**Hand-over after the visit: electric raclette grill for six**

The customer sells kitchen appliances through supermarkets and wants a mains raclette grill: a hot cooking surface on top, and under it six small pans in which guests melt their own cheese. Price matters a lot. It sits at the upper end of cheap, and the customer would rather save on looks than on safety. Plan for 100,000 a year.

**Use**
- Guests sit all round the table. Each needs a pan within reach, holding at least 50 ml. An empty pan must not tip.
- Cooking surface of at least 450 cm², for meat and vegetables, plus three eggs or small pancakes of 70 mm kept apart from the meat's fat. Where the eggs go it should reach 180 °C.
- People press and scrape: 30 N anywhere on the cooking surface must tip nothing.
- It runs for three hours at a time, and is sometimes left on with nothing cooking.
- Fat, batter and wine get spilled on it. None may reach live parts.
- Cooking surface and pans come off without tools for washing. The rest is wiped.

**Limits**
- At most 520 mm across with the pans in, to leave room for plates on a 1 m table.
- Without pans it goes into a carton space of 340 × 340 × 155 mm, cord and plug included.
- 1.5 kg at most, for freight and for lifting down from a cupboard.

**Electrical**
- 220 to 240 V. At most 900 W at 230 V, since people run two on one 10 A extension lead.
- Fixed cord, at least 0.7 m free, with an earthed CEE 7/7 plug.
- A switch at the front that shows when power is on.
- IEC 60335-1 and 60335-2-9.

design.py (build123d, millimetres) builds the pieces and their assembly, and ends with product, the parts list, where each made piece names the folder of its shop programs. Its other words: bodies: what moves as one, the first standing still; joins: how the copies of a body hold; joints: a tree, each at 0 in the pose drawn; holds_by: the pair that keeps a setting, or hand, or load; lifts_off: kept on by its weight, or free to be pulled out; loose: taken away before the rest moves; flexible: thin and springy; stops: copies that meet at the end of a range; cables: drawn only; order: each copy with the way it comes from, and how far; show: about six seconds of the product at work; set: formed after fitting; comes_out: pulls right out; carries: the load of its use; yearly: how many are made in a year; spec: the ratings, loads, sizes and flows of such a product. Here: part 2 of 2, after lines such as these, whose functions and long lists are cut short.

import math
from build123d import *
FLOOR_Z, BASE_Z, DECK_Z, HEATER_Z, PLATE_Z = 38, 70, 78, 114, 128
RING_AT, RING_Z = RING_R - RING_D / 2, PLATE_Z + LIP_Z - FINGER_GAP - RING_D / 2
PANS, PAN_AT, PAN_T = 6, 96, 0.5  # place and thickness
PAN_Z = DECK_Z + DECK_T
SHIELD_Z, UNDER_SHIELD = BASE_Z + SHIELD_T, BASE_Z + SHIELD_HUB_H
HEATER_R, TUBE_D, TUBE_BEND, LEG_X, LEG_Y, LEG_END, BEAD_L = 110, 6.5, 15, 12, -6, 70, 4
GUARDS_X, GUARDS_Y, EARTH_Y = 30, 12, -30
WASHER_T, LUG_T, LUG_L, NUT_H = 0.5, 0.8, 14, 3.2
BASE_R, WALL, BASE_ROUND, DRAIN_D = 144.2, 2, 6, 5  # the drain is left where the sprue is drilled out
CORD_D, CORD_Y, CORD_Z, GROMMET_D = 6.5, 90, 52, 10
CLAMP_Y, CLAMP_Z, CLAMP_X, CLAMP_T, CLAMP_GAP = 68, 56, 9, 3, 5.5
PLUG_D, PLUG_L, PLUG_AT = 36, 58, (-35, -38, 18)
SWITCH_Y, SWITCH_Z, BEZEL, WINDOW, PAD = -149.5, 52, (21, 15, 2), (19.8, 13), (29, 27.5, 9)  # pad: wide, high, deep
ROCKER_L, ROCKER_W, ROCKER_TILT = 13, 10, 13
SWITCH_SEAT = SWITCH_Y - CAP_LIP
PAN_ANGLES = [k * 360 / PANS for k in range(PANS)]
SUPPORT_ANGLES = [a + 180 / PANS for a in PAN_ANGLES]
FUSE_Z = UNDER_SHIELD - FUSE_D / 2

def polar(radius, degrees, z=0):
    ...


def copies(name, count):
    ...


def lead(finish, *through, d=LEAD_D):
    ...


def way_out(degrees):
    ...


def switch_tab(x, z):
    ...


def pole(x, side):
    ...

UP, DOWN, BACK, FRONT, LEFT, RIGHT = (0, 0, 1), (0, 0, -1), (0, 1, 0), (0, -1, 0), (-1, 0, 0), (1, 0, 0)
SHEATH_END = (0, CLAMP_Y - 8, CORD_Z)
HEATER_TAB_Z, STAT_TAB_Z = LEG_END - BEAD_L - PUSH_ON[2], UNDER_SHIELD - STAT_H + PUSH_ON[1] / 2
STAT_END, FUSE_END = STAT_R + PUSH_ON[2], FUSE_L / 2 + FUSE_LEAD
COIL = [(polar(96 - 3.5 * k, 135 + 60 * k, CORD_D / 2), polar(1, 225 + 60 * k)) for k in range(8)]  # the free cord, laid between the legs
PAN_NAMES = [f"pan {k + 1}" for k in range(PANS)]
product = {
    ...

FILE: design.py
    "bodies": {"frame": ["Base-1"], "plate": ["Grill plate-1"], "rocker": ["Switch rocker-1"],
               **{name: [f"Pan-{k}", f"Handle-{k}"] for k, name in enumerate(PAN_NAMES, 1)}},

    "joins": [
        *[[f"Handle-{k}", f"Pan-{k}", "snap"] for k in range(1, PANS + 1)],  # square-backed: it frees only if the tongue is prised down
        *[[pad, "Base-1", "snap"] for pad in copies("Foot pad", PANS)],
        *[[support, "Top ring-1", "weld"] for support in copies("Support", PANS)],  # resistance welded in its seat, in a jig
        *[[peg, "Top ring-1", "weld"] for peg in copies("Peg", PANS)],
        ["Heater-1", "Heater flange-1", "crimp"],  # the flange's collars are squeezed on to the legs; drawn as crimped
        *[[nut, "Heat shield-1", "stake"] for nut in copies("Rivet nut", 3)],  # its shank is upset to a bulge over the sheet
        ["Switch body-1", "Base-1", "snap"],
        ["Switch cap-1", "Switch body-1", "snap"],  # its lip is stretched over the bezel
        ["Thermal fuse-1", "Fuse clip-1", "clamp"],
    ],
    "joints": [
        {"name": "switch", "type": "hinge", "on": "frame", "moves": "rocker", "at": [0, SWITCH_SEAT, SWITCH_Z], "axis": DOWN,
         "range": [0, 2 * ROCKER_TILT], "holds_by": ["Switch body-1", "Switch rocker-1"]},
        {"name": "lift plate", "type": "slide", "on": "frame", "moves": "plate", "at": [0, 0, PLATE_Z], "axis": UP, "range": [0, 60], "loose": True},
        # A pan lies loose, and the hand lifts it 3 mm over the deck's rim and pulls: one rising line
        *[{"name": f"draw {name}", "type": "slide", "on": "frame", "moves": name, "at": polar(PAN_AT, a, PAN_Z), "axis": way_out(a),
           "range": [0, 115], "comes_out": True, "lifts_off": True} for name, a in zip(PAN_NAMES, PAN_ANGLES)],
    ],
    "stops": [*[{"joint": "switch", "at": at, "between": ["Switch rocker-1", "Switch body-1"]} for at in (0, 2 * ROCKER_TILT)],
              *[{"joint": f"draw {name}", "at": 0, "between": [f"Pan-{k}", "Heater flange-1"]} for k, name in enumerate(PAN_NAMES, 1)]],
    # The cord and its live, neutral and earth cores, which end in the terminal block on the cool floor. From there silicone leads run to the
    # earth stud and the switch, and from the switch through fuse, thermostat and heater and back
    # The leads between base and top lie in loops, earth the longest: they reach while the top stands on edge in front of the base
    "cables": [
        lead("black rubber", (SHEATH_END, BACK), ((0, CLAMP_Y + 8, CORD_Z), BACK), ((0, CORD_Y, FLOOR_Z + WALL), DOWN), ((0, CORD_Y, FLOOR_Z - 8), DOWN),
             *COIL, (PLUG_AT, RIGHT), d=CORD_D),
        lead("brown rubber", (SHEATH_END, FRONT), (pole(-1, 1), FRONT)),
        lead("blue rubber", (SHEATH_END, FRONT), (pole(0, 1), FRONT)),
        lead("green rubber", (SHEATH_END, FRONT), ((15, 52, 58), FRONT), (pole(1, 1), FRONT)),
        lead("brown rubber", (pole(-1, -1), FRONT), ((-24, -10, 43), FRONT), ((-22, -80, 45), FRONT), (switch_tab(-1, -1), FRONT)),
        lead("blue rubber", (pole(0, -1), FRONT), ((-18, -14, 43), FRONT), ((-16, -80, 50), FRONT), (switch_tab(-1, 1), FRONT)),
        lead("green rubber", (pole(1, -1), FRONT), ((32, -15, 43), FRONT), ((32, -56, 42), FRONT), ((52, -76, 42), RIGHT), ((72, -54, 42), BACK),
             ((50, EARTH_Y, 47), LEFT), ((LUG_L, EARTH_Y, UNDER_SHIELD - WASHER_T - 1.8), LEFT)),
        lead("brown rubber", (switch_tab(1, -1), BACK), ((28, -90, 45), BACK), ((62, -6, 56), BACK), ((GUARDS_X + FUSE_END, GUARDS_Y, FUSE_Z), LEFT)),
        lead("brown rubber", ((GUARDS_X - FUSE_END, GUARDS_Y, FUSE_Z), LEFT), ((STAT_END - GUARDS_X, GUARDS_Y, STAT_TAB_Z), LEFT)),
        lead("brown rubber", ((-STAT_END - GUARDS_X, GUARDS_Y, STAT_TAB_Z), LEFT), ((-64, 2, 58), FRONT), ((-LEG_X, LEG_Y, HEATER_TAB_Z), RIGHT)),
        lead("blue rubber", ((LEG_X, LEG_Y, HEATER_TAB_Z), FRONT), ((20, -34, 52), FRONT), ((-6, -66, 44), FRONT), ((20, -98, 56), FRONT),
             (switch_tab(1, 1), FRONT)),
    ],
    "order": [
        {"put": ["Base-1"]},
        {"put": copies("Foot pad", PANS), "from": DOWN, "travel": 10},
        {"group": "capped switch", "steps": [
            {"put": ["Switch body-1", "Switch rocker-1"]},
            {"put": ["Switch cap-1"], "from": FRONT, "travel": 15}]},
        {"put": ["@capped switch"], "from": FRONT, "travel": 30},
        {"put": ["Terminal block-1"], "from": UP, "travel": 25},
        {"put": copies("Block screw", 2), "from": UP, "travel": 25},
        {"put": ["Grommet-1"], "from": DOWN, "travel": 10},
        {"put": ["Plug-1"], "from": DOWN, "travel": 40},
        {"put": ["Cord clamp-1"], "from": UP, "travel": 25},
        {"put": copies("Clamp screw", 2), "from": UP, "travel": 25},
        {"group": "top", "steps": [
            {"put": ["Deck-1"]},
            {"group": "crown", "steps": [
                {"put": ["Top ring-1"]},
                {"put": copies("Peg", PANS), "from": UP, "travel": 10},
                *[{"put": [name], "from": polar(-1, a), "travel": 10} for name, a in zip(copies("Support", PANS), SUPPORT_ANGLES)]]},
            {"put": ["@crown"], "from": UP, "travel": 15},
            {"put": copies("Frame rivet", PANS), "from": UP, "travel": 60},
            {"group": "element", "steps": [{"put": ["Heater-1"]}, {"put": ["Heater flange-1"], "from": DOWN, "travel": 45}]},
            {"put": ["@element"], "from": UP, "travel": 85},  # then the supports' tabs are folded over its ring
            {"put": copies("Flange rivet", 3), "from": UP, "travel": 60},
            {"group": "lid", "steps": [
                {"put": ["Heat shield-1"]},
                {"put": copies("Rivet nut", 3), "from": DOWN, "travel": 12},
                {"put": ["Thermostat-1", "Thermal fuse-1"], "from": DOWN, "travel": 10},
                {"put": ["Fuse clip-1"], "from": DOWN, "travel": 10},
                {"put": [*copies("Hub rivet", 3), "Earth screw-1"], "from": UP, "travel": 15},
                *[{"put": [name], "from": DOWN, "travel": 12} for name in ("Toothed washer-1", "Earth lug-1", "Toothed washer-2", "Earth nut-1")]]},
            {"put": ["@lid"], "from": DOWN, "travel": 30},
            {"put": copies("Shield rivet", PANS), "from": UP, "travel": 60}]},
        {"put": ["@top"], "from": UP, "travel": 40},  # lowered once the slack leads are on their tabs
        {"put": copies("Wave washer", 3), "from": DOWN, "travel": 40},
        {"put": copies("Deck screw", 3), "from": DOWN, "travel": 40},
        *[step for k, (name, a) in enumerate(zip(PAN_NAMES, PAN_ANGLES), 1) for step in (
            {"group": name, "steps": [{"put": [f"Pan-{k}"]}, {"put": [f"Handle-{k}"], "from": polar(1, a), "travel": 25}]},
            {"put": [f"@{name}"], "from": way_out(a), "travel": 120})],
        {"put": ["Grill plate-1"], "from": UP, "travel": 30},
    ],
    "show": [
        {"move": {"switch": 2 * ROCKER_TILT}, "seconds": 0.5},
        {"light": True, "seconds": 1},
        {"move": {f"draw {name}": 110 for name in PAN_NAMES[1::2]}, "seconds": 1.2},
        {"move": {f"draw {name}": 110 * (k % 2 == 0) for k, name in enumerate(PAN_NAMES)}, "seconds": 1.2},
        {"move": {f"draw {name}": 0 for name in PAN_NAMES}, "seconds": 1},
        {"light": False, "move": {"switch": 0}, "seconds": 0.4},
        {"move": {"lift plate": 60}, "seconds": 1},
    ],
    "carries": [{"on": ["Grill plate-1"], "newtons": 30}],
    "spec": {"volts": 230, "watts": 800, "hot": {"Heater-1": 750, "Grill plate-1": 230}, "size": [457, None, 138], "grams": 1980,
             "loads": [{"on": "Grill plate-1", "newtons": 30, "way": DOWN, "at": [124, 0, PLATE_Z]},  # a spatula between two supports
                       {"on": "Top ring-1", "newtons": 10, "way": UP, "at": [RING_AT, 0, RING_Z]}]},  # one of two hands that lift it
}
